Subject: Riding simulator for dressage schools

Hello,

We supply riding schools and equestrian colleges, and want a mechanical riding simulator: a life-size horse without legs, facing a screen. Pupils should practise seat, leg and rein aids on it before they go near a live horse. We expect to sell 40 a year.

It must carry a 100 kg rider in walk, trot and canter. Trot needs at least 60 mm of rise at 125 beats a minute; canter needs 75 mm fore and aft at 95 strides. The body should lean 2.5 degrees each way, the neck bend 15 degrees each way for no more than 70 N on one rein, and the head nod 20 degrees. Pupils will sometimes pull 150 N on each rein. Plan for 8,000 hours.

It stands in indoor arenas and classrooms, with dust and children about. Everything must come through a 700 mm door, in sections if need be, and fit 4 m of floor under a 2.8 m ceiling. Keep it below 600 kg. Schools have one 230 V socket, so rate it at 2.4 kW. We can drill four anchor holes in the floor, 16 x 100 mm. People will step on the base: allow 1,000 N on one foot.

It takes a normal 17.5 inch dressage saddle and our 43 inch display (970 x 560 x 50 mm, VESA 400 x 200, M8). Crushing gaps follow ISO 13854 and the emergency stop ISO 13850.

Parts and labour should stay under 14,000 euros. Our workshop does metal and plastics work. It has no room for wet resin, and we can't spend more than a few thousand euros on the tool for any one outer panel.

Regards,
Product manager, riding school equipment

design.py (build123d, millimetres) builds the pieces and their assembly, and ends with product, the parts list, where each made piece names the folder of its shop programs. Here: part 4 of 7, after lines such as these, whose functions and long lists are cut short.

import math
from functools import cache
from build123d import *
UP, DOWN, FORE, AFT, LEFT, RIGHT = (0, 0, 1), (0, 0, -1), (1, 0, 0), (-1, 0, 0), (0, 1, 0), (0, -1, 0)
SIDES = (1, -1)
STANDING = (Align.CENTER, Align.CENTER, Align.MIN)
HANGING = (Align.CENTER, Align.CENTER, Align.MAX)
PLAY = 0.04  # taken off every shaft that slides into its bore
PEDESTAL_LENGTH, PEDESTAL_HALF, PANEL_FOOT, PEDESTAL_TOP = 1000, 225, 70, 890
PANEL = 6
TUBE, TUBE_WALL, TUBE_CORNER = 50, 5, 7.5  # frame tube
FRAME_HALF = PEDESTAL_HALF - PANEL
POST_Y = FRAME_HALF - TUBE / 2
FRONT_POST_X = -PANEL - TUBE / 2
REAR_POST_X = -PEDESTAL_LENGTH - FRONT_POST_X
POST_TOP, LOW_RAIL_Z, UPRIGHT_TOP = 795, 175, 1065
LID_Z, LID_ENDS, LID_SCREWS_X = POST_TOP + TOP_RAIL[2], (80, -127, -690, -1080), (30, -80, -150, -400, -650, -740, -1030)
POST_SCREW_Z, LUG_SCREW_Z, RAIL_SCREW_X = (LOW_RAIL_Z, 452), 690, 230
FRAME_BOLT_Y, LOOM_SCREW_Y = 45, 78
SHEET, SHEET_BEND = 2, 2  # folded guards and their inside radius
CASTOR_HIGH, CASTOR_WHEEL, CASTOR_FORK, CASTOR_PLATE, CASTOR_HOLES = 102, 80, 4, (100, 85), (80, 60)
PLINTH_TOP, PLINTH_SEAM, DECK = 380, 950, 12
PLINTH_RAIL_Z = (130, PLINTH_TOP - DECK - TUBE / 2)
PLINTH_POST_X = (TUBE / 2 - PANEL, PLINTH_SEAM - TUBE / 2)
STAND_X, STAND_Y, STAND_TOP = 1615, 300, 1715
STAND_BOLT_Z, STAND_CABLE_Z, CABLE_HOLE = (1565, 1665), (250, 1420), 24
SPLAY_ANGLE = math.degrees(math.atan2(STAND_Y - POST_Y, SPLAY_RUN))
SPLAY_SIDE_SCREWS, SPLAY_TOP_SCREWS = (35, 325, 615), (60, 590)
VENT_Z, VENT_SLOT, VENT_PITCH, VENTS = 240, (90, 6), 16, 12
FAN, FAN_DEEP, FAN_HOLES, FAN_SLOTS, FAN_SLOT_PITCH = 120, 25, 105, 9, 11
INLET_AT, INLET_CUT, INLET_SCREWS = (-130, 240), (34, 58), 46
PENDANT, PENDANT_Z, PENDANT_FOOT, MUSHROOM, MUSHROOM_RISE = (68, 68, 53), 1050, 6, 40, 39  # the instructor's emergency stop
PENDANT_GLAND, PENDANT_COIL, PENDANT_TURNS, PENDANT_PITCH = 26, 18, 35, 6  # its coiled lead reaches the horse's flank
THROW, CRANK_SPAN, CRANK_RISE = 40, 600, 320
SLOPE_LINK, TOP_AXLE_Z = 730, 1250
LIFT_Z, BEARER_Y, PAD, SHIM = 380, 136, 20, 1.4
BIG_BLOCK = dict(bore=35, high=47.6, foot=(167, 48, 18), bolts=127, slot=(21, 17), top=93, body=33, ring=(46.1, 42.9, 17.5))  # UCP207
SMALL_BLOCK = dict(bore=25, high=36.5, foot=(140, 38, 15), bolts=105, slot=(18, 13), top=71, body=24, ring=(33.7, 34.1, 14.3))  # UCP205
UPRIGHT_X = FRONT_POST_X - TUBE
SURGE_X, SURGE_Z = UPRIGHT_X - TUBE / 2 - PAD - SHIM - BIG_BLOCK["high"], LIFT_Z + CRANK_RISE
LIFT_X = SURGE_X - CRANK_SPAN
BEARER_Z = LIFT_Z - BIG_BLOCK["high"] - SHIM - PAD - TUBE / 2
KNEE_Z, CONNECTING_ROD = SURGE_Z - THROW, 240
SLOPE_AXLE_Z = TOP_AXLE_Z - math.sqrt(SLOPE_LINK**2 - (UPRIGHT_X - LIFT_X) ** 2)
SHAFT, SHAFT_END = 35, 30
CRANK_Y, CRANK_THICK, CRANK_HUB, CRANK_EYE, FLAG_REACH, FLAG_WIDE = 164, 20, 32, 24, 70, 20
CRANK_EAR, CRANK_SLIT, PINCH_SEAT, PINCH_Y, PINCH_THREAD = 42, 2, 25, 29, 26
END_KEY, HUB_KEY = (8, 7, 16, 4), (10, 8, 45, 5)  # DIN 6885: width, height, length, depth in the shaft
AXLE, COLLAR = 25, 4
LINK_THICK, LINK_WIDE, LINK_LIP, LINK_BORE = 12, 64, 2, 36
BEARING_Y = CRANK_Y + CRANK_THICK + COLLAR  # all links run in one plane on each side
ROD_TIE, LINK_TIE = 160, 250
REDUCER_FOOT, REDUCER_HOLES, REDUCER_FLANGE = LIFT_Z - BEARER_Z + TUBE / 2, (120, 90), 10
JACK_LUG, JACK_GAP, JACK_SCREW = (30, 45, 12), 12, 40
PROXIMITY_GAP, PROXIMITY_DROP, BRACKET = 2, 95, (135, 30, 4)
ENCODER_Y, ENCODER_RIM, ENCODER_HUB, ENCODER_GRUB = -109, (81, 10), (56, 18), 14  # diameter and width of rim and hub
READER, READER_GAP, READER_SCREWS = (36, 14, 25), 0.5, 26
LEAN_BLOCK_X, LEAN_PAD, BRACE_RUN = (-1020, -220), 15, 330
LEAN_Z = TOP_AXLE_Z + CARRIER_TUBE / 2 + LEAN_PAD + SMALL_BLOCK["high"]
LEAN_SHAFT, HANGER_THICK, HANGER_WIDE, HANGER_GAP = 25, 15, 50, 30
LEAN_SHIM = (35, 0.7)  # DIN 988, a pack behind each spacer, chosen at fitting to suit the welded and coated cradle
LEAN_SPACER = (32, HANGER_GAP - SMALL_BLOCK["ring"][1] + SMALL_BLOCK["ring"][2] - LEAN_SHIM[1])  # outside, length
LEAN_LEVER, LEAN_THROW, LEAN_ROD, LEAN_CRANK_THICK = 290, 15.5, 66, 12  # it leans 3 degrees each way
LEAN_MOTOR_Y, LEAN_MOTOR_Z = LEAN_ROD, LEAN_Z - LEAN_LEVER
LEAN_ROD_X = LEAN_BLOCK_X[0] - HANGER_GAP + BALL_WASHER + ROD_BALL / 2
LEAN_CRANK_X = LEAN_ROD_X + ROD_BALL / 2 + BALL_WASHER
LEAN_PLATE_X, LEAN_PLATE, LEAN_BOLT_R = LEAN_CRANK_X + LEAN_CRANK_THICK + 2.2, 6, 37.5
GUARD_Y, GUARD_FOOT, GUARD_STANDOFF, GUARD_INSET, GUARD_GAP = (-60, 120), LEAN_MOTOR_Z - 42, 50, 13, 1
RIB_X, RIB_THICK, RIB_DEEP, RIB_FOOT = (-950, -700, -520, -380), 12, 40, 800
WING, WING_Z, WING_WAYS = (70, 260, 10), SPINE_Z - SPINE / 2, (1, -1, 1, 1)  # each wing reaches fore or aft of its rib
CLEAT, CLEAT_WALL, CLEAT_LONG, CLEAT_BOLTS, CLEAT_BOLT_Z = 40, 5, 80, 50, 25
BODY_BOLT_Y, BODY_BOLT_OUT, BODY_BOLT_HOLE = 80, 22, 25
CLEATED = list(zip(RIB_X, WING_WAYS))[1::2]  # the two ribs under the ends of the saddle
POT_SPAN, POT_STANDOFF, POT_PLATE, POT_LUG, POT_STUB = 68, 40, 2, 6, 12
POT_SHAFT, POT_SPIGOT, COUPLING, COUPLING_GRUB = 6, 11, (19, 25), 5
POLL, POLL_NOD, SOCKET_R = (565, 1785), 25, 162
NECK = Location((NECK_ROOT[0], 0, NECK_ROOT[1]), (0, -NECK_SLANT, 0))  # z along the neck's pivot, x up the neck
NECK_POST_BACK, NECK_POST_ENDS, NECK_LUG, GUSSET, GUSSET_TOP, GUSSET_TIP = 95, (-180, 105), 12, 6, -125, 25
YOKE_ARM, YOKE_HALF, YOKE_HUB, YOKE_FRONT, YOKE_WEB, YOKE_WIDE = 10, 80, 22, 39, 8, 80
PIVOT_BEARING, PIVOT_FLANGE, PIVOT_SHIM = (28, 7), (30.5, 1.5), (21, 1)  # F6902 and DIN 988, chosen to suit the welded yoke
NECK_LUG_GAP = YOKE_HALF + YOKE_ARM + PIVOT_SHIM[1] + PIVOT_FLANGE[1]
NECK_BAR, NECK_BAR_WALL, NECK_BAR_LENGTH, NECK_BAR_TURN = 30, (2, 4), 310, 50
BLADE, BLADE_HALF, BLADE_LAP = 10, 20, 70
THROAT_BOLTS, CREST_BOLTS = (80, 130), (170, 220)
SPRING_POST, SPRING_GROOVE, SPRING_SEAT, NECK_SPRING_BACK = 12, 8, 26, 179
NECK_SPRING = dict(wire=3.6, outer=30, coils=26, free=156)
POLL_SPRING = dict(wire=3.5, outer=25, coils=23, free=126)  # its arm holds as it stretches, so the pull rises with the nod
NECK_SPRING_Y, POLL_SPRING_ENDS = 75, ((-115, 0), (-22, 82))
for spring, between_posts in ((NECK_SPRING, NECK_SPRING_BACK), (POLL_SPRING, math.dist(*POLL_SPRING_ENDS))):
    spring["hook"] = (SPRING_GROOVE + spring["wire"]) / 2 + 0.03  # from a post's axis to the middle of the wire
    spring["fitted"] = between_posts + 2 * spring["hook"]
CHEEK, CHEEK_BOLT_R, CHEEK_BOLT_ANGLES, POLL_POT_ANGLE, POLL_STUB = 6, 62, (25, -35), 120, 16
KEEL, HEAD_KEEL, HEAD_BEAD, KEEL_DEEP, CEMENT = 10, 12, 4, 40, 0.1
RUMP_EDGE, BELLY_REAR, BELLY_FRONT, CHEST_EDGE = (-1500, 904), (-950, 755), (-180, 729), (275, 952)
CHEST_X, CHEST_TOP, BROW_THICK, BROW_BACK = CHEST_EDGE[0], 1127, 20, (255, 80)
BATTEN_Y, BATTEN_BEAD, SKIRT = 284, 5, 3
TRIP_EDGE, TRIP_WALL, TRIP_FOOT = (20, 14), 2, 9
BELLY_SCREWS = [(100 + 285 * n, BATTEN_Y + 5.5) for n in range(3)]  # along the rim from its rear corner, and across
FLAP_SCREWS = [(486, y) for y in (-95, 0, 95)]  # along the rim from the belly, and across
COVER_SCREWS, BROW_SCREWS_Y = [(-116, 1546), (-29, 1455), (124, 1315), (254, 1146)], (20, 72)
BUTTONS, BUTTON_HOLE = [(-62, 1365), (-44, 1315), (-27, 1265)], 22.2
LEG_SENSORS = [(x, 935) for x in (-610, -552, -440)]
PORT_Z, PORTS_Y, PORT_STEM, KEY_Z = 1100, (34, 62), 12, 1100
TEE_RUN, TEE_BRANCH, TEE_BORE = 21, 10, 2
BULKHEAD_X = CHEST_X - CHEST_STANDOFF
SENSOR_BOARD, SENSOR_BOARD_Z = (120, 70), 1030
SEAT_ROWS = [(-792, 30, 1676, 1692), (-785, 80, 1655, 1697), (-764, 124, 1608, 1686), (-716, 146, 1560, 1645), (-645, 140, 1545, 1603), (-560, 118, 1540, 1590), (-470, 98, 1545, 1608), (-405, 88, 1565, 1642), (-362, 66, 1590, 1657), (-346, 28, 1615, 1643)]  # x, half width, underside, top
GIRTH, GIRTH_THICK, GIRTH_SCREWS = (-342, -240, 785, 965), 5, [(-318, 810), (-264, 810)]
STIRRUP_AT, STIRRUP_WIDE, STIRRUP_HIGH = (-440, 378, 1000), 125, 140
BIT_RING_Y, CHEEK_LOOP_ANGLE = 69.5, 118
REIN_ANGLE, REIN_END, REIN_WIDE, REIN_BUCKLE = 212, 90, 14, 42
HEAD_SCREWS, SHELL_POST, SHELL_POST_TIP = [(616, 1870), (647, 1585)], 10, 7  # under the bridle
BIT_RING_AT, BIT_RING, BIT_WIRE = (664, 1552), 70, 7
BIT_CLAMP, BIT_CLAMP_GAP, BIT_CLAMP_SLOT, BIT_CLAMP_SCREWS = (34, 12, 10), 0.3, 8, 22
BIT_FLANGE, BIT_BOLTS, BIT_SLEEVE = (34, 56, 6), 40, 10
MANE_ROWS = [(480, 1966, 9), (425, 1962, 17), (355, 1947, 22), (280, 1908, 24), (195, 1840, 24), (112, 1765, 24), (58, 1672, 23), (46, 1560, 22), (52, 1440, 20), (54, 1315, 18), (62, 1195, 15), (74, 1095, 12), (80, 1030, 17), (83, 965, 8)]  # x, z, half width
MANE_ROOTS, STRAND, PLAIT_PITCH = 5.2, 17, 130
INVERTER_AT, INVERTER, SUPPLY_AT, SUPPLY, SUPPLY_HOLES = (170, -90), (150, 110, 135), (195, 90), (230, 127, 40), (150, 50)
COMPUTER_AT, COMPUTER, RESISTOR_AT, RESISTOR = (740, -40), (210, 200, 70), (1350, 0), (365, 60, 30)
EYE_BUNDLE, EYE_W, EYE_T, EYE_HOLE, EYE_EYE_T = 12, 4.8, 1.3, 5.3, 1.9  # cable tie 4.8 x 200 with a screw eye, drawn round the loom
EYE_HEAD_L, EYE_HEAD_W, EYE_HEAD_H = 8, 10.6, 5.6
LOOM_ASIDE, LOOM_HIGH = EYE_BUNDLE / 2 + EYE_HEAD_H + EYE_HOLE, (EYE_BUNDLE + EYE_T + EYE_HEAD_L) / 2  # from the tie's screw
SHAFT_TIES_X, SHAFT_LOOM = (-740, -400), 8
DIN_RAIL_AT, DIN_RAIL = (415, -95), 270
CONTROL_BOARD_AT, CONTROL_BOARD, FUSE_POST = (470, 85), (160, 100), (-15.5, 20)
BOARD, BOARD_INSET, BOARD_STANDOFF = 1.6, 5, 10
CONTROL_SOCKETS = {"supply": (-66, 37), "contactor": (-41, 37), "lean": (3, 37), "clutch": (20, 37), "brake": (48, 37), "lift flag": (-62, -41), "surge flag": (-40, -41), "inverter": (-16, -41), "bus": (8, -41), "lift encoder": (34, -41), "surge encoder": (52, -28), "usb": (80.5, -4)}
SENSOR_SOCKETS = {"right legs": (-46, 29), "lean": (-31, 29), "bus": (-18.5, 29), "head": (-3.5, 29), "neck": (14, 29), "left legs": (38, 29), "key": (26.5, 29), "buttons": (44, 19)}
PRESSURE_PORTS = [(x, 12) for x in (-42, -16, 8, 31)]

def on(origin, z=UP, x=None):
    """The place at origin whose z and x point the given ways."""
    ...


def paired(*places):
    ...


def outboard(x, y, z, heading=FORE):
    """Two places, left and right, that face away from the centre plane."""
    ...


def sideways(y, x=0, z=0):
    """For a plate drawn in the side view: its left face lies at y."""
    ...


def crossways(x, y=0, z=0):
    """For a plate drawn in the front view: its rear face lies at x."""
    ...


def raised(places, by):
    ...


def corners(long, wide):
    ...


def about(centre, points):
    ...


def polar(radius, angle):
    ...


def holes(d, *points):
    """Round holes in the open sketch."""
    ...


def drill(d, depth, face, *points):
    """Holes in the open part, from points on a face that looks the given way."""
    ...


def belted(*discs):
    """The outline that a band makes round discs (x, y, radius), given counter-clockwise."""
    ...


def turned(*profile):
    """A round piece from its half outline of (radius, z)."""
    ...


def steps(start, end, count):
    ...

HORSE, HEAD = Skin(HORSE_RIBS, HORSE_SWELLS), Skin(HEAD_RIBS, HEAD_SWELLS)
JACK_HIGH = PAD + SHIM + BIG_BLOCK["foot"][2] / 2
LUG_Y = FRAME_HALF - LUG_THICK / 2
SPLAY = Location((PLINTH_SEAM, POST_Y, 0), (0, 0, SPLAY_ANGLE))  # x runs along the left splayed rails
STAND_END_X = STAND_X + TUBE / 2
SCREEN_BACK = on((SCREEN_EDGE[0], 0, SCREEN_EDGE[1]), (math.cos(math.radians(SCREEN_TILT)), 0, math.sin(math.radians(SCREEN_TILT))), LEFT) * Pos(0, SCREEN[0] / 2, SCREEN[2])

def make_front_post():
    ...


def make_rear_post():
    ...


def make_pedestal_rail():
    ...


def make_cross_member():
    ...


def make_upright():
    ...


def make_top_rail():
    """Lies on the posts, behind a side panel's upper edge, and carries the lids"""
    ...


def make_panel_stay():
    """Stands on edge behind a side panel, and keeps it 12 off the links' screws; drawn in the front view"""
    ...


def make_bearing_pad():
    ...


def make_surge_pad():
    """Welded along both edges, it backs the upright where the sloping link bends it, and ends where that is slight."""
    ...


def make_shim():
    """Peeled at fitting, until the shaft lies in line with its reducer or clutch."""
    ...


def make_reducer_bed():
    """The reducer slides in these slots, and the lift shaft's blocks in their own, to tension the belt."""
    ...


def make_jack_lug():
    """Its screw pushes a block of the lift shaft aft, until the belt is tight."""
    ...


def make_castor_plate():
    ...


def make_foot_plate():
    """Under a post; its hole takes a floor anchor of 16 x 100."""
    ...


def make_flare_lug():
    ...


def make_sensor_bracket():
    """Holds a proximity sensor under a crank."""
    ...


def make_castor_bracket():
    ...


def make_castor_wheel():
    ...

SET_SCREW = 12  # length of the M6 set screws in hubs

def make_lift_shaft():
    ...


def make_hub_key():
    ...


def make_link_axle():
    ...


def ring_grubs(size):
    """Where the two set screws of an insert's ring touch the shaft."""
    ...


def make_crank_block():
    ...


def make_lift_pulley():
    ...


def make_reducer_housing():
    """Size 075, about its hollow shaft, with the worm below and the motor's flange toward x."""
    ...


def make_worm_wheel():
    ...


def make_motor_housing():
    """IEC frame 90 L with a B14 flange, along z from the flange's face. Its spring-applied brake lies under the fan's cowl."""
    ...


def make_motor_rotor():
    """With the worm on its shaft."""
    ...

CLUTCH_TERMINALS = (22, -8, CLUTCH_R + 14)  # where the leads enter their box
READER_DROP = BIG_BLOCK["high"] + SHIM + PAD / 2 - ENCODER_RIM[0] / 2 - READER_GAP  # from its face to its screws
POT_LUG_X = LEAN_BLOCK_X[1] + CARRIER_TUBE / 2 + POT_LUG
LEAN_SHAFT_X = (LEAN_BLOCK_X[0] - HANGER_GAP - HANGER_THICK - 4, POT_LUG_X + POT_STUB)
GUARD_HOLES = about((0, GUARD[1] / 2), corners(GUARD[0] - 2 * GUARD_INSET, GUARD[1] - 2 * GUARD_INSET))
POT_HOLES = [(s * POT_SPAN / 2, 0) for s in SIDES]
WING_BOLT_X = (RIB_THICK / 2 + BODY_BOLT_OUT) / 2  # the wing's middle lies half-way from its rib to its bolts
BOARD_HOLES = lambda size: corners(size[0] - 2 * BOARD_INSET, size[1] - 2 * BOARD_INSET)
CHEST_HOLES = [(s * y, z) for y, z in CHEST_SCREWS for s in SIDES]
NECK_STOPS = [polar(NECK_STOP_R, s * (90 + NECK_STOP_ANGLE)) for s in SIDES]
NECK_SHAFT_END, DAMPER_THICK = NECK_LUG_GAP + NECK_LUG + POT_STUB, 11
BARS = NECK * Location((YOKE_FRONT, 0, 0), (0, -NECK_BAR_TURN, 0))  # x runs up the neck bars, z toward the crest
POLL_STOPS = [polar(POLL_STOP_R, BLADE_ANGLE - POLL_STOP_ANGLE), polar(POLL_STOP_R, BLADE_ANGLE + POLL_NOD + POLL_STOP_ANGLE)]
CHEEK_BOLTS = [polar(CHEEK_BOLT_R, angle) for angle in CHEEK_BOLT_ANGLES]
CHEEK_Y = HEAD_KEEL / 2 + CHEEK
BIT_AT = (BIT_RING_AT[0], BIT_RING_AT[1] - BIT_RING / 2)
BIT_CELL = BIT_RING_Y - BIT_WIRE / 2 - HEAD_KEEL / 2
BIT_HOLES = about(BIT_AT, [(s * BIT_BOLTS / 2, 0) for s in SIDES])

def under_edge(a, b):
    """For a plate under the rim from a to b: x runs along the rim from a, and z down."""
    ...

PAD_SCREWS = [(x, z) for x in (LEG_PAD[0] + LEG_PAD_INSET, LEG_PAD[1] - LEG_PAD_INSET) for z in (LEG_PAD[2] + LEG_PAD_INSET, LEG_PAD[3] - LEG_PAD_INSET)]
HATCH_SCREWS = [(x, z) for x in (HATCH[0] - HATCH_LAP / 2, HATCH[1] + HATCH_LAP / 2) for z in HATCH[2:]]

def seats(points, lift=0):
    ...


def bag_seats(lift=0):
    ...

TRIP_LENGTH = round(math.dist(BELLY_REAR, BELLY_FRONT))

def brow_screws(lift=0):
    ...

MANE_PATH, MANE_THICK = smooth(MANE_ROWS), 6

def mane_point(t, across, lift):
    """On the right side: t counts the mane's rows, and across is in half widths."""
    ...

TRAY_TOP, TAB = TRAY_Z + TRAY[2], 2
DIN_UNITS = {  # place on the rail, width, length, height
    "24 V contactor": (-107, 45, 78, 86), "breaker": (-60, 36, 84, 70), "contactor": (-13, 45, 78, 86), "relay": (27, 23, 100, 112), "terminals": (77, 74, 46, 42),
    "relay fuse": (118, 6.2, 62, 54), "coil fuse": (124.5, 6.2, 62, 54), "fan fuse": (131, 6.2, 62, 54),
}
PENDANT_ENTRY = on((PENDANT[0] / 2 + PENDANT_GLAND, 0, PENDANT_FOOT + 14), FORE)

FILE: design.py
def make_eye_tie():
    r = EYE_BUNDLE / 2
    with BuildPart() as tie:
        with Locations((-r - EYE_T / 2, 0, -r - EYE_HEAD_H / 2)):
            Box(EYE_HEAD_L, EYE_HEAD_W, EYE_HEAD_H)
            fillet(tie.edges().filter_by(Axis.Z), EYE_HEAD_L / 5)
            fillet(tie.faces().sort_by(Axis.Z)[0].edges(), EYE_T / 3)
            Box(EYE_T * 2, EYE_W + 0.6, EYE_HEAD_H, mode=Mode.SUBTRACT)  # the slot for the tail
            Box(EYE_T, EYE_W, EYE_HEAD_H)  # the tail, cut flush
        with BuildSketch(Plane.XZ):  # the strap leaves the head sideways and comes back down into it
            Circle(r + EYE_T)
            with Locations((-(r + EYE_T) / 2, -(r + EYE_T) / 2)):
                Rectangle(r + EYE_T, r + EYE_T)
            Circle(r, mode=Mode.SUBTRACT)
            with Locations((-r / 2, -r / 2)):
                Rectangle(r, r, mode=Mode.SUBTRACT)
        extrude(amount=EYE_W / 2, both=True)
        if EYE_HOLE:  # the screw eye below the head, its back flush with the head's side, so that the tail runs along the wall
            with BuildSketch(Plane((-r - EYE_T / 2 - EYE_HEAD_L / 2, 0, -r - EYE_HEAD_H - EYE_HOLE), (0, 1, 0), (1, 0, 0))):
                Circle(EYE_HOLE)
                with Locations((0, EYE_HOLE / 2 + 0.5)):
                    Rectangle(1.4 * EYE_HOLE, EYE_HOLE + 1)
                Circle(EYE_HOLE / 2, mode=Mode.SUBTRACT)
            extrude(amount=EYE_EYE_T)
    return tie.part


def make_cable_tie():
    """Round the lean shaft, and the loom that lies beside it toward x."""
    r = LEAN_SHAFT / 2
    loop = lambda out: belted((0, 0, r + out), (r + SHAFT_LOOM / 2, 0, SHAFT_LOOM / 2 + 0.5 + out))
    with BuildPart() as tie:
        with BuildSketch():
            add(loop(EYE_T))
            add(loop(0), mode=Mode.SUBTRACT)
        extrude(amount=EYE_W / 2, both=True)
        with Locations((-r - 0.1 - EYE_HEAD_H / 2, 0, 0)):
            Box(EYE_HEAD_H, EYE_HEAD_L, EYE_HEAD_L)
    return tie.part


# ======================================================================== Fasteners

BUTTON_HEADS = {3: (5.7, 1.65), 4: (7.6, 2.2), 5: (9.5, 2.75), 6: (10.5, 3.3), 8: (14, 4.4)}
HEXAGON_HEADS = {10: (16, 6.4), 12: (18, 7.5)}


def socket(size, top, deep):
    with BuildSketch(Plane.XY.offset(top)) as key:
        RegularPolygon(size / 2, 6, major_radius=False)
    extrude(key.sketch, amount=-deep, mode=Mode.SUBTRACT)


def button_screw(d, length):
    across, high = BUTTON_HEADS[d]
    with BuildPart() as screw:
        with BuildSketch(Plane.XZ):
            with BuildLine():
                Polyline((0.4 * d, high), (0, high), (0, -length), (d / 2, -length), (d / 2, 0), (across / 2, 0), (across / 2, 0.2 * high))
                RadiusArc((across / 2, 0.2 * high), (0.4 * d, high), -0.7 * across)
            make_face()
        revolve(axis=Axis.Z)
        socket(0.6 * d, high, 0.6 * high)
    return screw.part


def cap_screw(d, length):
    with BuildPart() as screw:
        Cylinder(0.75 * d + 0.5, d, align=STANDING)
        Cylinder(d / 2, length, align=HANGING)
        socket(0.75 * d + 0.25, d, d / 2)
    return screw.part


def hexagon(flats, high, d=0):
    with BuildPart() as nut:
        with BuildSketch():
            RegularPolygon(flats / 2, 6, major_radius=False)
            if d:
                holes(d, (0, 0))
        extrude(amount=high)
    return nut.part


def bolt(d, length):
    with BuildPart() as screw:
        add(hexagon(*HEXAGON_HEADS[d]))
        Cylinder(d / 2, length, align=HANGING)
    return screw.part


def set_screw(d, length):
    with BuildPart() as screw:
        Cylinder(d / 2, length, align=HANGING)
        socket(d / 2, 0, d / 2)
    return screw.part


def washer(inside, outside, thick):
    return turned((inside / 2, 0), (outside / 2, 0), (outside / 2, thick), (inside / 2, thick))


def make_dome_nut():
    with BuildPart() as nut:
        add(hexagon(16, 8))
        with Locations((0, 0, 8)):
            Cylinder(7.5, 4.5, align=STANDING)
        with Locations((0, 0, 12.5)):
            Sphere(7.5, arc_size1=0, align=(Align.CENTER, Align.CENTER, Align.MIN))
        drill(10, 14, DOWN, (0, 0, 0))
    return nut.part


def standoff(d, flats, length, stud):
    with BuildPart() as post:
        add(hexagon(flats, length))
        Cylinder(d / 2, stud, align=HANGING)
        drill(d, min(length - 3, 12), UP, (0, 0, length))
    return post.part

# ======================================================================== Where the copies go

def seated(places, length):
    """Set screws of that length, whose tips touch at the places."""
    return raised(places, length)


def turned_over(places, thick):
    """The far side of what a bolt goes through, for its nut."""
    return [place * Pos(0, 0, -thick) * Rot(180, 0, 0) for place in places]


def about_middle(places):
    """The same places at the pedestal's other end."""
    return [Location((-PEDESTAL_LENGTH, 0, 0), (0, 0, 180)) * place for place in places]


def sensor_stack(face):
    """Standoffs, plate, its screws, potentiometer and nut, over a shaft that ends in front of a face."""
    posts = [face * Pos(x, y, 0) for x, y in POT_HOLES]
    body = face * Pos(0, 0, POT_STANDOFF + POT_PLATE) * Rot(180, 0, 0)
    return dict(posts=posts, plate=[face * Pos(0, 0, POT_STANDOFF)], screws=raised(posts, POT_STANDOFF + POT_PLATE), body=[body], nut=raised([body], POT_PLATE))


def coupling_on(shaft):
    return shaft * Pos(0, 0, 1 - POT_SPIGOT)


def socket_screws(shaft):
    """The set screws that hold a coupling on a shaft's spigot and on the potentiometer's shaft."""
    tips = (((POT_SHAFT - PLAY) / 2, COUPLING_GRUB), (POT_SHAFT / 2, COUPLING[1] - COUPLING_GRUB))
    return seated([coupling_on(shaft) * on((0, y, z), LEFT) for y, z in tips], 5)


LIFT, SURGE = Pos(LIFT_X, 0, LIFT_Z), Pos(SURGE_X, 0, SURGE_Z)
ACROSS = on((0, 0, 0), LEFT, UP)  # a shaft across the horse, with its keys on top
CASTORS = [Pos(REAR_POST_X - TUBE / 2 + CASTOR_PLATE[0] / 2, s * (FRAME_HALF - CASTOR_PLATE[1] / 2), CASTOR_HIGH) for s in SIDES]
CASTOR_SCREWS = [castor * on((x, y, -CASTOR_FORK), DOWN) for castor in CASTORS for x, y in corners(*CASTOR_HOLES)]
LIFT_BLOCKS = [Pos(LIFT_X, s * BEARER_Y, LIFT_Z - BIG_BLOCK["high"]) for s in SIDES]
SURGE_BLOCKS = [on((SURGE_X + BIG_BLOCK["high"], s * BEARER_Y, SURGE_Z), AFT, UP) for s in SIDES]
LEAN_BLOCKS = [on((x, 0, LEAN_Z - SMALL_BLOCK["high"]), UP, LEFT) for x in LEAN_BLOCK_X]
LIFT_RINGS = [on((LIFT_X, s * BEARER_Y, LIFT_Z), (0, -s, 0), UP) for s in SIDES]
SURGE_RINGS = [on((SURGE_X, s * BEARER_Y, SURGE_Z), (0, -s, 0), AFT) for s in SIDES]
LEAN_RINGS = [on((x, 0, LEAN_Z), AFT, UP) for x in LEAN_BLOCK_X]


def block_washers(blocks, size):
    return [block * Pos(s * size["bolts"] / 2, 0, size["foot"][2]) for block in blocks for s in SIDES]


def ring_screws(rings, size):
    return seated([ring * grub for ring in rings for grub in ring_grubs(size)], 6)


def eye_ties(screws):
    """Each tie lies toward x of its screw."""
    return [screw * on((LOOM_ASIDE, 0, LOOM_HIGH), FORE, UP) for screw in screws]


def hub_key(shaft, y):
    return shaft * on((0, y, SHAFT / 2 - HUB_KEY[3]), UP, LEFT)


def crank_keys(shaft):
    return [shaft * on((0, s * (CRANK_Y + CRANK_THICK / 2), SHAFT_END / 2 - END_KEY[3]), UP, LEFT) for s in SIDES]


def pinch_screws(cranks):
    return [crank * on((-PINCH_SEAT, PINCH_Y, CRANK_THICK / 2), AFT) for crank in cranks]


LIFT_CRANKS, SURGE_CRANKS = outboard(LIFT_X, CRANK_Y, LIFT_Z, DOWN), outboard(SURGE_X, CRANK_Y, SURGE_Z, DOWN)
LIFT_PINS, SURGE_PINS = [[crank * Pos(THROW, 0, CRANK_THICK) for crank in cranks] for cranks in (LIFT_CRANKS, SURGE_CRANKS)]
ROD_LINKS = outboard(LIFT_X, BEARING_Y - LINK_LIP, LIFT_Z - THROW, UP)
LEVEL_LINKS = outboard(LIFT_X, BEARING_Y - LINK_LIP, KNEE_Z, FORE)
SLOPING_LINKS = outboard(UPRIGHT_X, BEARING_Y - LINK_LIP, SLOPE_AXLE_Z, (LIFT_X - UPRIGHT_X, 0, TOP_AXLE_Z - SLOPE_AXLE_Z))
JACK_LUGS = [crossways(LIFT_X + BIG_BLOCK["foot"][0] / 2 + JACK_GAP, s * BEARER_Y, BEARER_Z + TUBE / 2) for s in SIDES]
JACK_NUTS = [lug * Pos(0, JACK_HIGH, JACK_LUG[2]) for lug in JACK_LUGS]


def along_links(links, x, z):
    return [place * Pos(x, 0, z) for place in links]


def bar_between(links, x):
    """A bar from link to link, with its cross hole toward the links' lower edge."""
    p = (links[0] * Pos(x, 0, 0)).position
    return [on((p.X, 0, p.Z), LEFT, -links[0].y_axis.direction)]


LIFT_EYES, ROD_EYES = along_links(ROD_LINKS, 0, LINK_LIP), along_links(ROD_LINKS, CONNECTING_ROD, LINK_LIP)
KNEE_EYES, SURGE_EYES = along_links(LEVEL_LINKS, 0, LINK_LIP), along_links(LEVEL_LINKS, CRANK_SPAN, LINK_LIP)
FRAME_EYES, TOP_EYES = along_links(SLOPING_LINKS, 0, LINK_LIP), along_links(SLOPING_LINKS, SLOPE_LINK, LINK_LIP)
BRACKETS = [Pos(x, BEARER_Y + TUBE / 2, z - PROXIMITY_DROP - BRACKET[2]) for x, z in ((LIFT_X, LIFT_Z), (SURGE_X, SURGE_Z))]
PROXIMITY = [Pos(x, CRANK_Y + CRANK_THICK / 2, z - FLAG_REACH - PROXIMITY_GAP) for x, z in ((LIFT_X, LIFT_Z), (SURGE_X, SURGE_Z))]
PROXIMITY_NUTS = raised(PROXIMITY, FLAG_REACH + PROXIMITY_GAP - PROXIMITY_DROP)
ENCODERS = [shaft * Pos(0, ENCODER_Y, 0) * ACROSS for shaft in (LIFT, SURGE)]
ENCODER_SCREWS = seated([ring * on(((SHAFT - PLAY) / 2, 0, ENCODER_GRUB), FORE) for ring in ENCODERS], 10)
READERS = [blocks[1] * Pos(0, TUBE / 2, READER_DROP - SHIM - PAD / 2) for blocks in (LIFT_BLOCKS, SURGE_BLOCKS)]
READER_BOLTS = [reader * on((s * READER_SCREWS / 2, READER[1], -READER_DROP), LEFT) for reader in READERS for s in SIDES]

FRAME_BOLTS = [on((FRONT_POST_X - TUBE / 2, s * FRAME_BOLT_Y, z), AFT, LEFT) for z in (LOW_RAIL_Z, BEARER_Z) for s in SIDES]
STAND_BOLTS = [on((STAND_END_X + TUBE, s * STAND_Y, z), FORE, LEFT) for z in STAND_BOLT_Z for s in SIDES]
SPLAYED_RAILS = [place for z in PLINTH_RAIL_Z for place in (Pos(0, 0, z) * SPLAY, Pos(0, 0, z) * Rot(180, 0, 0) * SPLAY)]
SPLAYED_SIDES = [SPLAY * sideways(TUBE / 2 + PANEL), Location((PLINTH_SEAM, -POST_Y, 0), (0, 0, -SPLAY_ANGLE)) * sideways(-TUBE / 2)]
SPLAY_SCREWS = paired(*[SPLAY * on((x, TUBE / 2 + PANEL, z), LEFT, FORE) for x in SPLAY_SIDE_SCREWS for z in PLINTH_RAIL_Z])
FRONT_LUGS = [Pos(-PANEL, s * LUG_Y, LUG_SCREW_Z) for s in SIDES]
END_SCREWS = [on((0, s * POST_Y, z), FORE) for z in POST_SCREW_Z for s in SIDES]
INLET = crossways(STAND_END_X + PANEL, *INLET_AT)
FAN_PLACE = on((STAND_END_X, 0, VENT_Z), AFT, RIGHT)
FAN_NUTS = [FAN_PLACE * Pos(x, y, FAN_DEEP) for x, y in corners(FAN_HOLES, FAN_HOLES)]
FLOOR_PAN = Pos(-PEDESTAL_LENGTH / 2, 0, LOW_RAIL_Z + TUBE / 2)
PENDANT_PLACE = on((STAND_X, STAND_Y + TUBE / 2, PENDANT_Z), LEFT, UP)
REDUCER_NUTS = [LIFT * Pos(x, y, REDUCER_FLANGE - REDUCER_FOOT) for x, y in corners(*REDUCER_HOLES)]
POST_TIES = paired(*[on((FRONT_POST_X - TUBE / 2, LOOM_SCREW_Y, z), AFT, LEFT) for z in (BEARER_Z, SURGE_Z)])
LINK_TIES = [bar_between(SLOPING_LINKS, x)[0] * on((AXLE / 2, 0, 0), FORE, DOWN) for x in (0, LINK_TIE, SLOPE_LINK)]
MOTOR_TIE = on((PLINTH_POST_X[0], 0, BEARER_Z + TUBE / 2), UP, RIGHT)
SHAFT_TIES = [on((x, 0, LEAN_Z), FORE, RIGHT) for x in SHAFT_TIES_X]
FRAME_EARTHS = [Pos(FRONT_POST_X, 0, BEARER_Z + TUBE / 2), on((PLINTH_POST_X[1] - TUBE / 2, LOOM_SCREW_Y, PLINTH_RAIL_Z[1]), AFT, DOWN)]

LEAN_SHAFT_PLACE = on((LEAN_SHAFT_X[1], 0, LEAN_Z), FORE, RIGHT)
LEAN_MOTOR = crossways(LEAN_PLATE_X + LEAN_PLATE, LEAN_MOTOR_Y, LEAN_MOTOR_Z)
LEAN_OUTPUT = LEAN_MOTOR * Rot(0, 0, -math.degrees(math.asin(LEAN_THROW / LEAN_ROD / 2)))
LEAN_CRANK = LEAN_OUTPUT * Location((0, 0, LEAN_CRANK_X - LEAN_PLATE_X - LEAN_PLATE), (0, 0, -90))
LEAN_PIN, LEVER_PIN = (LEAN_CRANK * Pos(LEAN_THROW, 0, LEAN_ROD_X - LEAN_CRANK_X)).position, Vector(LEAN_ROD_X, 0, LEAN_MOTOR_Z)
MALE_ROD_END = on(LEVER_PIN, LEVER_PIN - LEAN_PIN, (LEVER_PIN - LEAN_PIN).cross(Vector(FORE)))
FEMALE_ROD_END = MALE_ROD_END * Pos(0, 0, -LEAN_ROD) * Rot(0, 180, 0)
STRADDLE_X = LEAN_BLOCK_X[0] + SMALL_BLOCK["ring"][2] + LEAN_SPACER[1] + LEAN_SHIM[1]  # a third hanger stands ahead of the rear block
HANGERS = [crossways(x - HANGER_GAP - HANGER_THICK, 0, LEAN_Z) for x in LEAN_BLOCK_X] + [crossways(STRADDLE_X, 0, LEAN_Z)]
LEAN_SHIMS = [HANGERS[0] * Pos(0, 0, HANGER_THICK), HANGERS[2] * Rot(180, 0, 0)]
LEAN_SPACERS = raised(LEAN_SHIMS, LEAN_SHIM[1])
LEAN_GUARD = crossways(LEAN_PLATE_X - GUARD_STANDOFF - SHEET, sum(GUARD_Y) / 2, GUARD_FOOT)
GUARD_POSTS = [LEAN_GUARD * on((x, y, SHEET + GUARD_STANDOFF), DOWN, FORE) for x, y in GUARD_HOLES]
LEAN_SENSOR = sensor_stack(crossways(POT_LUG_X, 0, LEAN_Z))
WINGS = [on((x + way * WING_BOLT_X, 0, WING_Z - WING[2]), UP, (way, 0, 0)) for x, way in zip(RIB_X, WING_WAYS)]
CLEATS = [on((x + way * RIB_THICK / 2, s * BODY_BOLT_Y, WING_Z), UP, (way, 0, 0)) for x, way in CLEATED for s in SIDES]
RIB_BOLTS = [cleat * on((CLEAT_WALL, s * CLEAT_BOLTS / 2, CLEAT_BOLT_Z), FORE, LEFT) for cleat in CLEATS for s in SIDES]

NECK_SHAFT = NECK * Pos(0, 0, NECK_SHAFT_END) * Rot(0, 0, 90)  # its set screws face aft
NECK_SENSOR = sensor_stack(NECK * Pos(0, 0, NECK_LUG_GAP + NECK_LUG) * Rot(0, 0, 90))
NECK_LUGS = [NECK * on((0, 0, s * (NECK_LUG_GAP + NECK_LUG)), (0, 0, -s), FORE) for s in SIDES]
NECK_SHIMS = [NECK * on((0, 0, s * (YOKE_HALF + YOKE_ARM)), (0, 0, s), FORE) for s in SIDES]
NECK_BEARINGS = raised(NECK_SHIMS, PIVOT_SHIM[1])
NECK_BUFFERS = [NECK * Pos(x, y, -NECK_LUG_GAP) for x, y in NECK_STOPS]
DAMPER = NECK * on((0, 0, -NECK_LUG_GAP - NECK_LUG), DOWN, LEFT)
FIXED_POSTS, YOKE_POSTS = [[NECK * Pos(x, s * NECK_SPRING_Y, -YOKE_HALF) for s in SIDES] for x in (-NECK_SPRING_BACK, 0)]
NECK_SPRINGS = [post * on((-NECK_SPRING["hook"], 0, SPRING_SEAT), FORE, LEFT) for post in FIXED_POSTS]
KEEL_BOLTS = [BARS * on((x, BLADE / 2 + NECK_BAR, 0), LEFT, FORE) for x in THROAT_BOLTS + CREST_BOLTS]
ON_POLL = lambda y: sideways(y, *POLL)  # its z points to the right
POLL_PIN = on((POLL[0], CHEEK_Y + POLL_STUB, POLL[1]), LEFT, FORE)
POLL_SENSOR = sensor_stack(ON_POLL(CHEEK_Y) * Rot(0, 0, POLL_POT_ANGLE) * Rot(180, 0, 0))
POLL_SHIMS = outboard(POLL[0], BLADE / 2, POLL[1])
POLL_BUSHES = [on((POLL[0], s * HEAD_KEEL / 2, POLL[1]), (0, -s, 0)) for s in SIDES]
POLL_DAMPER = ON_POLL(-CHEEK_Y) * Rot(0, 0, POLL_POT_ANGLE)
DAMPER_SCREWS, POLL_DAMPER_SCREWS = [[damper * Pos(x, y, 2) for x, y in POT_HOLES] for damper in (DAMPER, POLL_DAMPER)]
CHEEK_SCREWS = [ON_POLL(CHEEK_Y) * on((x, y, 0), DOWN, FORE) for x, y in (*CHEEK_BOLTS, *POLL_STOPS)]
BLADE_POST, HEAD_POST = ON_POLL(-BLADE / 2) * Pos(*POLL_SPRING_ENDS[0]), ON_POLL(-CHEEK_Y) * Pos(*POLL_SPRING_ENDS[1])
POLL_HOOKS = [(ON_POLL(-CHEEK_Y - SPRING_SEAT) * Pos(x, y)).position for x, y in POLL_SPRING_ENDS]
BIT_CELLS = outboard(BIT_AT[0], HEAD_KEEL / 2, BIT_AT[1], UP)
CELL_BOLTS = [on((x, HEAD_KEEL / 2 + BIT_FLANGE[2], z), LEFT, FORE) for x, z in BIT_HOLES]
BIT_CLAMPS = raised(BIT_CELLS, BIT_CELL + BIT_CLAMP_GAP)
CLAMP_SCREWS = [clamp * Pos(s * BIT_CLAMP_SCREWS / 2, 0, BIT_CLAMP[2]) for clamp in BIT_CLAMPS for s in SIDES]
REIN_ENDS = paired(sideways(BIT_RING_Y, *BIT_RING_AT) * Rot(0, 0, REIN_ANGLE) * on((BIT_RING / 2, 0, 0), DOWN, FORE))
CHEEK_POSTS, MUZZLE_POSTS = [outboard(x, HEAD_KEEL / 2, z) for x, z in HEAD_SCREWS]

CHEST_POSTS = [crossways(BULKHEAD_X, y, z) for y, z in CHEST_HOLES]
SENSOR_BOARD_POSTS = [crossways(BULKHEAD_X, y, SENSOR_BOARD_Z + z) for y, z in BOARD_HOLES(SENSOR_BOARD)]
AIR_PORTS = [crossways(CHEST_X + PANEL, s * y, PORT_Z) for y in PORTS_Y for s in SIDES]
AIR_TEES = turned_over(AIR_PORTS, PANEL)
KEY_SWITCH = crossways(CHEST_X + PANEL, 0, KEY_Z)
RUMP, BELLY, CHEST = under_edge(RUMP_EDGE, BELLY_REAR), under_edge(BELLY_REAR, BELLY_FRONT), under_edge(BELLY_FRONT, CHEST_EDGE)
RIM_INSERTS = [BELLY * Pos(x, -s * y, PANEL) for s in SIDES for x, y in BELLY_SCREWS] + [CHEST * Pos(x, y, PANEL) for x, y in FLAP_SCREWS]
GIRTH_SEATS = paired(*seats(GIRTH_SCREWS))
STIRRUPS = [on((STIRRUP_AT[0], s * STIRRUP_AT[1], STIRRUP_AT[2]), UP, (s, 0, 0)) for s in SIDES]


def on_tray(points, up=0):
    return [Pos(x, y, TRAY_TOP + up) for x, y in points]


def din_place(name):
    return on_tray(about(DIN_RAIL_AT, [(DIN_UNITS[name][0], 0)]))


def ribs_at(x, thick=RIB_THICK):
    """Left and right, for a plate that is drawn in the front view."""
    return [crossways(x - thick / 2), on((x + thick / 2, 0, 0), AFT, RIGHT)]


def under_belly(down, thick):
    return [BELLY * Pos(0, 0, down + thick) * Rot(180, 0, 0), BELLY * Pos(0, 0, down)]


def upright_seats(skin, points, lift):
    return paired(*[skin.seat(x, z, lift) for x, z in points])


INSERTS = upright_seats(HORSE, COVER_SCREWS + PAD_SCREWS, 0) + brow_screws(-0.9) + RIM_INSERTS + seats(HATCH_SCREWS)
POLL_SPRING_PLACE = on(POLL_HOOKS[0], POLL_HOOKS[1] - POLL_HOOKS[0], LEFT) * Location((0, 0, -POLL_SPRING["hook"]), (0, 0, 90))
SEAT = (SEAT_ROWS[5][0], 0, SEAT_ROWS[5][3])


# ======================================================================== Words of the product

STEEL = "mild steel S235"
FRAME_BLACK, PANEL_GREY = "#232326 paint", "#34363b plastic"
GLOSS, SATIN, MATT = "#111216 plastic", "#2a2c30 plastic", "#232427 plastic"
LEATHER, HAIR = "#141415 leather", "#17110f fabric"
GEARMOTOR = "worm gearbox 075, 10:1, hollow shaft 35, with induction brake motor 90L B14, 1.5 kW, 1420 rpm, 230 V, spring-applied brake 16 N m, 24 V 30 W"
SADDLE_SET, GIRTH_SET, BRIDLE_SET = "dressage saddle 17.5 inch, mounted with billets, leathers and irons", "padded girth end on a core of nylon webbing, with two roller buckles", "snaffle bridle, full size, complete with buckles, reins and bit rings 70 x 7"
CLUTCH = "electromagnetic clutch with spring-applied brake, 150 N m each, 24 V 2 x 45 W, bore 35"
CASTOR = "heavy-duty fixed castor, nylon wheel 80 x 35 on ball bearings, plate 100 x 85, 400 kg"
CABINET_FAN = "axial fan 120 x 120 x 25, 24 V 5 W, 150 m3/h"
MAINS_INLET = "IEC appliance inlet C20 with 2-pole breaker switch, 230 V 16 A, screwed"
KEY_UNIT = "panel key switch 22 mm, off, on and sprung start, 4 NO, 24 V"
PENDANT_UNIT = "emergency stop station 68 x 68, 40 mm mushroom head, twist release, 2 NC, with magnet foot and 4 m coiled lead"
HALT_BUTTON = "stop push button 22 mm, red, raised, momentary, 2 NC and 1 NO, 24 V"
STEEL_BUTTON = "panel push button 22 mm, momentary, flat, 24 V 5 A"
NECK_BEARING = "flanged ball bearing F6902, 15 x 28 x 7, shielded"


def made(folder, material, finish, **more):
    return {"folder": folder, "material": material, "finish": finish, **more}


def bought(name, material=None, finish=None, grams=None, **more):
    return {"bought": name, **({"material": material, "finish": finish, "grams": grams} if grams else {}), **more}


def thread(d, start, end, male=False, pitch=None):
    return {"male": male, "d": d, "pitch": pitch or {3: 0.5, 4: 0.7, 5: 0.8, 6: 1, 8: 1.25, 10: 1.5}[d], "from": start, "to": end}


def standoff_threads(d, length, stud):
    return [thread(d, (0, 0, 0), (0, 0, -stud), male=True), thread(d, (0, 0, length), (0, 0, length - min(length - 3, 12)))]


def each(name, first=1, last=None):
    return [f"{name}-{n}" for n in range(first, (last or first) + 1)]


def heading(place):
    return place.z_axis.direction


def hinge(name, fixed, moving, at, axis, **more):
    return {"name": name, "type": "hinge", "on": fixed, "moves": moving, "at": at, "axis": axis, **more}


def joined(how, copy, *others):
    return [[copy, other, how] for other in others]


def put(copies, way, travel):
    return {"put": copies, "from": way, "travel": travel}


def along_own_axes(name, first, places, travel):
    """A step for each copy, which comes in along its own z."""
    return [put([f"{name}-{first + n}"], heading(place), travel) for n, place in enumerate(places)]


def through_slit(copies, *moves):
    """The step of a piece that comes in from the left between body and neck; the moves lead from its place to that slit."""
    return {"put": copies, "path": [spot(NECK, *move) - NECK.position for move in (*moves, (0, 200, 0))]}


def cleated_rib(copy, n):
    """The steps that bolt cleat n to its rib, aside."""
    way = CLEATS[n - 1].x_axis.direction
    return {"group": f"cleated rib {n}", "steps": [
        put([copy], UP, 40),
        put([f"Cleat-{n}"], way, 30),
        put(each("Rib bolt", 2 * n - 1, 2 * n), way, 34),
        put(each("Rib washer", 2 * n - 1, 2 * n), -way, 20),
        put(each("Lock nut", 2 * n + 3, 2 * n + 4), -way, 20),
    ]}


def girth_steps(n):
    """The steps that screw a girth end to its shoulder; n is 0 on the left and 2 on the right."""
    outside, inside = GIRTH_SEATS[n:n + 2], turned_over(GIRTH_SEATS[n:n + 2], 0)
    return [*along_own_axes("Girth washer", n + 1, outside, 12), *along_own_axes("Girth screw", n + 1, outside, 28),
            *along_own_axes("Girth washer", n + 5, inside, 14), *along_own_axes("Girth nut", n + 1, inside, 14)]


# ======================================================================== Leads, pipes and cords

def cable(d, finish, *runs):
    """Straight from corner to corner, with bends of five diameters. Each run is a body and its corners."""
    points = [(body, Vector(point)) for body, *points in runs for point in points]
    ways = [b - a for (_, a), (_, b) in zip(points, points[1:])]
    through = [[*points[0], ways[0].normalized()]]
    for (body, corner), a, b in zip(points[1:], ways, ways[1:]):
        reach = min(max(5 * d * math.tan(math.radians(a.get_angle(b) / 2)), d), 0.49 * a.length, 0.49 * b.length)
        through += [[body, corner + way.normalized() * (s * reach), way.normalized()] for s, way in ((-1, a), (1, b))]
    return {"d": d, "finish": finish, "through": through + [[*points[-1], ways[-1].normalized()]]}


def cord(d, finish, points):
    """Hangs in a smooth curve through (body, point)s."""
    at = [Vector(point) for _, point in points]
    return {"d": d, "finish": finish, "through": [[body, at[i], (at[min(i + 1, len(at) - 1)] - at[max(i - 1, 0)]).normalized()] for i, (body, _) in enumerate(points)]}


def spot(place, *point):
    return (place * Pos(*point)).position


def flipped(side, points):
    return [(x, side * y, z) for x, y, z in points]


def rise(point, z):
    """A terminal, and the corner above it."""
    x, y, _ = point
    return [point, (x, y, z)]


def drop(point, z):
    return rise(point, z)[::-1]


def din_terminal(name, along, side):
    at, _, long, high = DIN_UNITS[name]
    return DIN_RAIL_AT[0] + at + along, DIN_RAIL_AT[1] + side * 0.39 * long, TRAY_TOP + high - 14


def inverter_terminal(y):
    return INVERTER_AT[0] + INVERTER[0] / 2 - 10, INVERTER_AT[1] + y, TRAY_TOP + INVERTER[2] - 30


def supply_terminal(y):
    return SUPPLY_AT[0] + SUPPLY[0] / 2 - 8.5, SUPPLY_AT[1] + y, TRAY_TOP + 19.5


def control_socket(name):
    (x, y), = about(CONTROL_BOARD_AT, [CONTROL_SOCKETS[name]])
    return x + 2.5, y, TRAY_TOP + BOARD_STANDOFF + BOARD + 12


def computer_port(end, y):
    return COMPUTER_AT[0] + end * COMPUTER[0] / 2, y, TRAY_TOP + 18


def to_pedestal(name, y, z):
    """From a socket of the control board, over the supply and through the pedestal's front."""
    return [*rise(control_socket(name), z), (330, y, z), (-110, y, z)]


LANES = {"lean": (2.3, 0), "bus": (-3.2, -2.1), "stop": (-3.2, 2.1), "key": (0.1, 4.5), "brake": (-2.6, 0), "clutch": (2.6, 0)}


def in_tie(tie, lane, along=0):
    """A cable's place in a tied loom; lane counts from the loom's middle, away from the screw and away from the wall."""
    return spot(tie, LOOM_ASIDE + lane[0], along, LOOM_HIGH + lane[1])


def up_the_front(terminal, side, lane, top=LID_Z + 45):
    """From the tray through the pedestal's front, and up through the ties on its cross members."""
    x, y, _ = in_tie(POST_TIES[1 - side], lane)
    z, beside = 226 - 2 * lane[1], 30 * side + 15 + 2 * side * lane[0]
    return [*rise(terminal, max(z, terminal[2] + 58)), (330, beside, z + 20), (100, beside, z), (10, y, z), (x, y, z), (x, y, top)]


def clutch_lead(name):
    """Under the lid, into the front of the terminal box."""
    x, y, z = spot(SURGE * Pos(CLUTCH_TERMINALS), 0, 2 * LANES[name][0], 0)
    return cable(5, "grey rubber", ("frame", *up_the_front(control_socket(name), 1, LANES[name], z), (x + 60 - 2 * LANES[name][0], y, z), (x, y, z)))


def up_the_stand(side, bay):
    """Inside a stand post, and out to the screen's sockets."""
    low, high = STAND_CABLE_Z
    way = [(1000, 100, low), (STAND_X, 170, low), (STAND_X, STAND_Y + 6, low), (STAND_X, STAND_Y + 6, high), (STAND_X, 215, high), (1665, 215, 1560), (1665, 215, 1800)]
    return [*flipped(side, way), spot(SCREEN_BACK, bay, 0, 70), spot(SCREEN_BACK, bay, 0, -15)]


def along_sloping_link(lane):
    """Tied at both pivots and between them, with a bow on each span."""
    low, middle, high = LINK_TIES
    past = lambda tie, along, bow=0: in_tie(tie, (lane[0], lane[1] + bow), along)
    return [("frame", past(low, -62), past(low, 30)), ("sloping links", past(low, LINK_TIE / 2, 22), past(middle, -30), past(middle, 30), past(high, -200, 26)), ("carrier", past(high, -30), past(high, 90))]


def along_lean_shaft(up, out=0):
    """From the moving frame over to the horse, close to the lean axis, and round the front block."""
    y, z = -(LEAN_SHAFT + SHAFT_LOOM) / 2 - out, LEAN_Z + up
    return "horse", (-880, y, z), (-360, y, z), (-290, -70 - out, z + 14), (-140, -70 - out, z + 14)


SOCKET_X, BOW_X, WINDOW_Z = BULKHEAD_X + BOARD_STANDOFF + BOARD + 7, CHEST_X - 6, PORT_Z - 14


def to_sensor_board(name, shift=0, up=0):
    """Through the bulkhead's window and back into a socket."""
    y, z = SENSOR_SOCKETS[name][0] + 3.5 + shift, SENSOR_BOARD_Z + SENSOR_SOCKETS[name][1]
    return [(150, y, WINDOW_Z + up), (BOW_X, y, WINDOW_Z + up), (BOW_X, y, z), (SOCKET_X, y, z)]


def pot_lead(sensor):
    return [spot(sensor["body"][0], 0, -y, -3.5) for y in (22, 52)]


def from_head(n, *start):
    """Out of the head beside the blade, down the neck, and past its pivot."""
    up, (nose, nape) = 3.4 * n, about(POLL, [polar(r, 166) for r in (112, 180)])
    neck = [spot(BARS, 300, 22, 40 + up), spot(NECK, 60, 52, 40 + up)]
    horse = [spot(NECK, -20, 66, 40 + up), spot(NECK, -60, 44, 20 + up), spot(NECK, -225 - up, 44, 10 + up), (-50 - up, 30, 1200), (10, 20 + up, 1140)]
    return ("head", *start, (470, 30, 1790 + up), (nose[0], 0, nose[1] + up)), ("neck", (nape[0], 0, nape[1] + up), *neck), ("horse", *horse, *to_sensor_board("head", up - 2))


def leg_lead(n, side):
    hole, z = HORSE.seat(*LEG_SENSORS[n]), 990 + 4 * n
    way = [hole.position, spot(hole, 0, 0, -30), (LEG_SENSORS[n][0] + 20, 254, z), (-200, 254, z), (-10, 240, z), (90, 150, z + 70)]
    return cable(3, "grey rubber", ("horse", *flipped(side, way), *to_sensor_board("left legs" if side > 0 else "right legs", 3 * n - 3)))

def air_pipes(n, side):
    """The rear bags go to the outer ports; from each port's tee a pipe goes on to a pressure sensor."""
    hole, y, lane = bag_seats()[n], PORTS_Y[1 - n], WING[1] / 2 + 20 - 8 * n
    way = [hole.position, spot(hole, 0, 0, -30), (hole.position.X, lane, 1305), (-130, lane, 1305), (10, y, 1140), (120, y, PORT_Z), (CHEST_X - TEE_RUN, y, PORT_Z)]
    port_y, port_z = PRESSURE_PORTS[3 - n if side > 0 else n]
    branch = [(CHEST_X - TEE_BRANCH, side * y, PORT_Z - TEE_BRANCH), (CHEST_X - 2.5, port_y, SENSOR_BOARD_Z + port_z), (SOCKET_X - 6, port_y, SENSOR_BOARD_Z + port_z)]
    return [cable(4, "blue plastic", ("horse", *points)) for points in (flipped(side, way), branch)]


def button_lead(n):
    seat = seats(BUTTONS)[n]
    return cable(3, "grey rubber", ("horse", spot(seat, 0, 0, -34), spot(seat, 0, 0, -55), (-30 + 6 * n, 110, 1170), *to_sensor_board("buttons", 3 * n)))


def stop_terminal(across, back):
    return spot(seats(BUTTONS)[0], *across, -back)


def stop_lead():
    """Both channels of the safety relay, to the red button and back, through no board; it unplugs at the button."""
    lane, way = LANES["stop"], [(-110, 0, 1290), stop_terminal((4, 0), 75), stop_terminal((4, 0), 34)]
    return cable(4, "yellow rubber", ("frame", *up_the_front(din_terminal("relay", 0, 1), -1, lane)), *along_sloping_link(lane), (*along_lean_shaft(2), *way))


def trip_lead(side):
    """From a trip edge's front end, up the shell and into the red button's two channels."""
    start = [spot(BELLY, TRIP_LENGTH + out, TRIP_EDGE[0] / 2 - BATTEN_Y, PANEL + SKIRT / 2) for out in (0, 25)]
    way = flipped(side, [*start, (-155, 285, 800), (-155, 262, 1010), (-10, 225, 1030), (30, 120, 1180)])
    return cable(3, "yellow rubber", ("horse", *way, (-30, 70 + 4 * side, 1215), stop_terminal((-4, 4 * side), 80), stop_terminal((-4, 4 * side), 34)))


def key_lead():
    """The key's start contact, which is the safety relay's only reset, and the lamp's pair."""
    lane = LANES["key"]
    way = [(10, -5, 1150), spot(KEY_SWITCH, -5, 0, -150), spot(KEY_SWITCH, -5, 0, -45)]
    return cable(3, "yellow rubber", ("frame", *up_the_front(din_terminal("relay", 6, 1), -1, lane)), *along_sloping_link(lane), (*along_lean_shaft(0, 2.9), *way))


def pendant_lead():
    """From the safety relay up the left stand post, and in coils down to the pendant."""
    (low, high), entry = STAND_CABLE_Z, PENDANT_ENTRY.position
    gland, middle = spot(PENDANT_PLACE, *entry), STAND_Y + TUBE / 2 + PENDANT_COIL + 4
    top = gland.Z + 30 + PENDANT_TURNS * PENDANT_PITCH
    inside = [(1000, 92, low), *[(STAND_X + 6, y, z) for y, z in ((162, low), (STAND_Y + 6, low), (STAND_Y + 6, high), (245, high))]]
    lead = cable(5, "yellow rubber", ("frame", *rise(din_terminal("relay", 3, 1), 305), (880, 60, 305), *inside, (STAND_X + 50, 245, high - 30), (STAND_X + 50, middle + PENDANT_COIL, top + 20), (STAND_X + 20, middle + PENDANT_COIL, top + 2)))
    for n in range(4 * PENDANT_TURNS):
        (x, y), along = polar(PENDANT_COIL, 90 * (n + 1)), polar(1, 90 * (n + 2))
        lead["through"].append(["frame", (STAND_X + x, middle + y, top - n * PENDANT_PITCH / 4), (*along, 0)])
    lead["through"].append(["frame", gland, DOWN])
    return lead


def encoder_lead(n, name):
    """Through the pedestal's front, across to its right side, and along to the reader."""
    y, z, end = 106 + 8 * n, 225 + 9 * n, (1, -1)[n]
    far, gland = [spot(READERS[n], end * (READER[0] / 2 + out), READER[1] / 2 + 2, -READER[2] / 2) for out in ((560, 400)[n], 0)]
    return cable(4, "grey rubber", ("frame", *to_pedestal(name, y, z)[:-1], (far.X, y, z), (far.X, far.Y, z), far, gland))


def strand(n):
    """One of the plait's three, from the poll to the point of the shoulder."""
    rows, points, run = len(MANE_ROWS) - 1, [], 0
    ts = steps(0, rows, 8 * rows)
    for before, t in zip(ts[:1] + ts, ts):
        run += math.dist(MANE_PATH(before)[:2], MANE_PATH(t)[:2])
        turn, full = 2 * math.pi * (run / PLAIT_PITCH + n / 3), MANE_PATH(t)[2] / 24
        points.append(("neck" if t <= MANE_ROOTS else "horse", mane_point(t, 0.55 * math.sin(turn), MANE_THICK + STRAND / 2 + 0.5 + 5 * full * (1 + math.sin(2 * turn)))))
    return cord(STRAND, HAIR, points)


def reins():
    ring = [spot(REIN_ENDS[0], REIN_END, 0, 0)]
    right = [(542, 90, 1420), (530, 140, 1220), (495, 180, 1038), (421, 230, 857), (284, 290, 779), (124, 320, 833), (20, 335, 1000), (-82, 262, 1227), (-135, 158, 1415), (-190, 60, 1535)]
    left = [(510, 85, 1450), (419, 110, 1392), (289, 146, 1352), (100, 172, 1370), (-70, 146, 1455), (-170, 66, 1535)]
    lying = [*flipped(-1, right), (-190, 0, 1569), *left[::-1]]
    return cord(9, LEATHER, [("head", *flipped(-1, ring)), *[("horse", point) for point in lying], ("head", *ring)])


if __name__ == "__main__":
    rear_post = make_rear_post()
    cross_member = make_cross_member()
    pedestal_rail = make_pedestal_rail()
    front_post = make_front_post()
    upright = make_upright()
    link_axle = make_link_axle()
    bearing_pad_piece = make_bearing_pad()
    surge_pad = make_surge_pad()
    reducer_bed = make_reducer_bed()
    castor_plate = make_castor_plate()
    foot_plate = make_foot_plate()
    flare_lug = make_flare_lug()
    sensor_bracket = make_sensor_bracket()
    top_rail = make_top_rail()
    panel_stay = make_panel_stay()
    jack_lug = make_jack_lug()
    castor_bracket = make_castor_bracket()
    castor_wheel = make_castor_wheel()
    castor_screw = button_screw(8, 12)
    frame_earth_tag = washer(5.3, 10, 1)
    panel_screw = button_screw(5, 12)
    eye_tie = make_eye_tie()
    shim = make_shim()
    reducer_housing = make_reducer_housing()
    worm_wheel = make_worm_wheel()
    motor_housing = make_motor_housing()
    motor_rotor = make_motor_rotor()
    lift_shaft = make_lift_shaft()
    hub_key_piece = make_hub_key()
    lift_pulley = make_lift_pulley()
    hub_screw = set_screw(6, SET_SCREW)
    crank_block = make_crank_block()
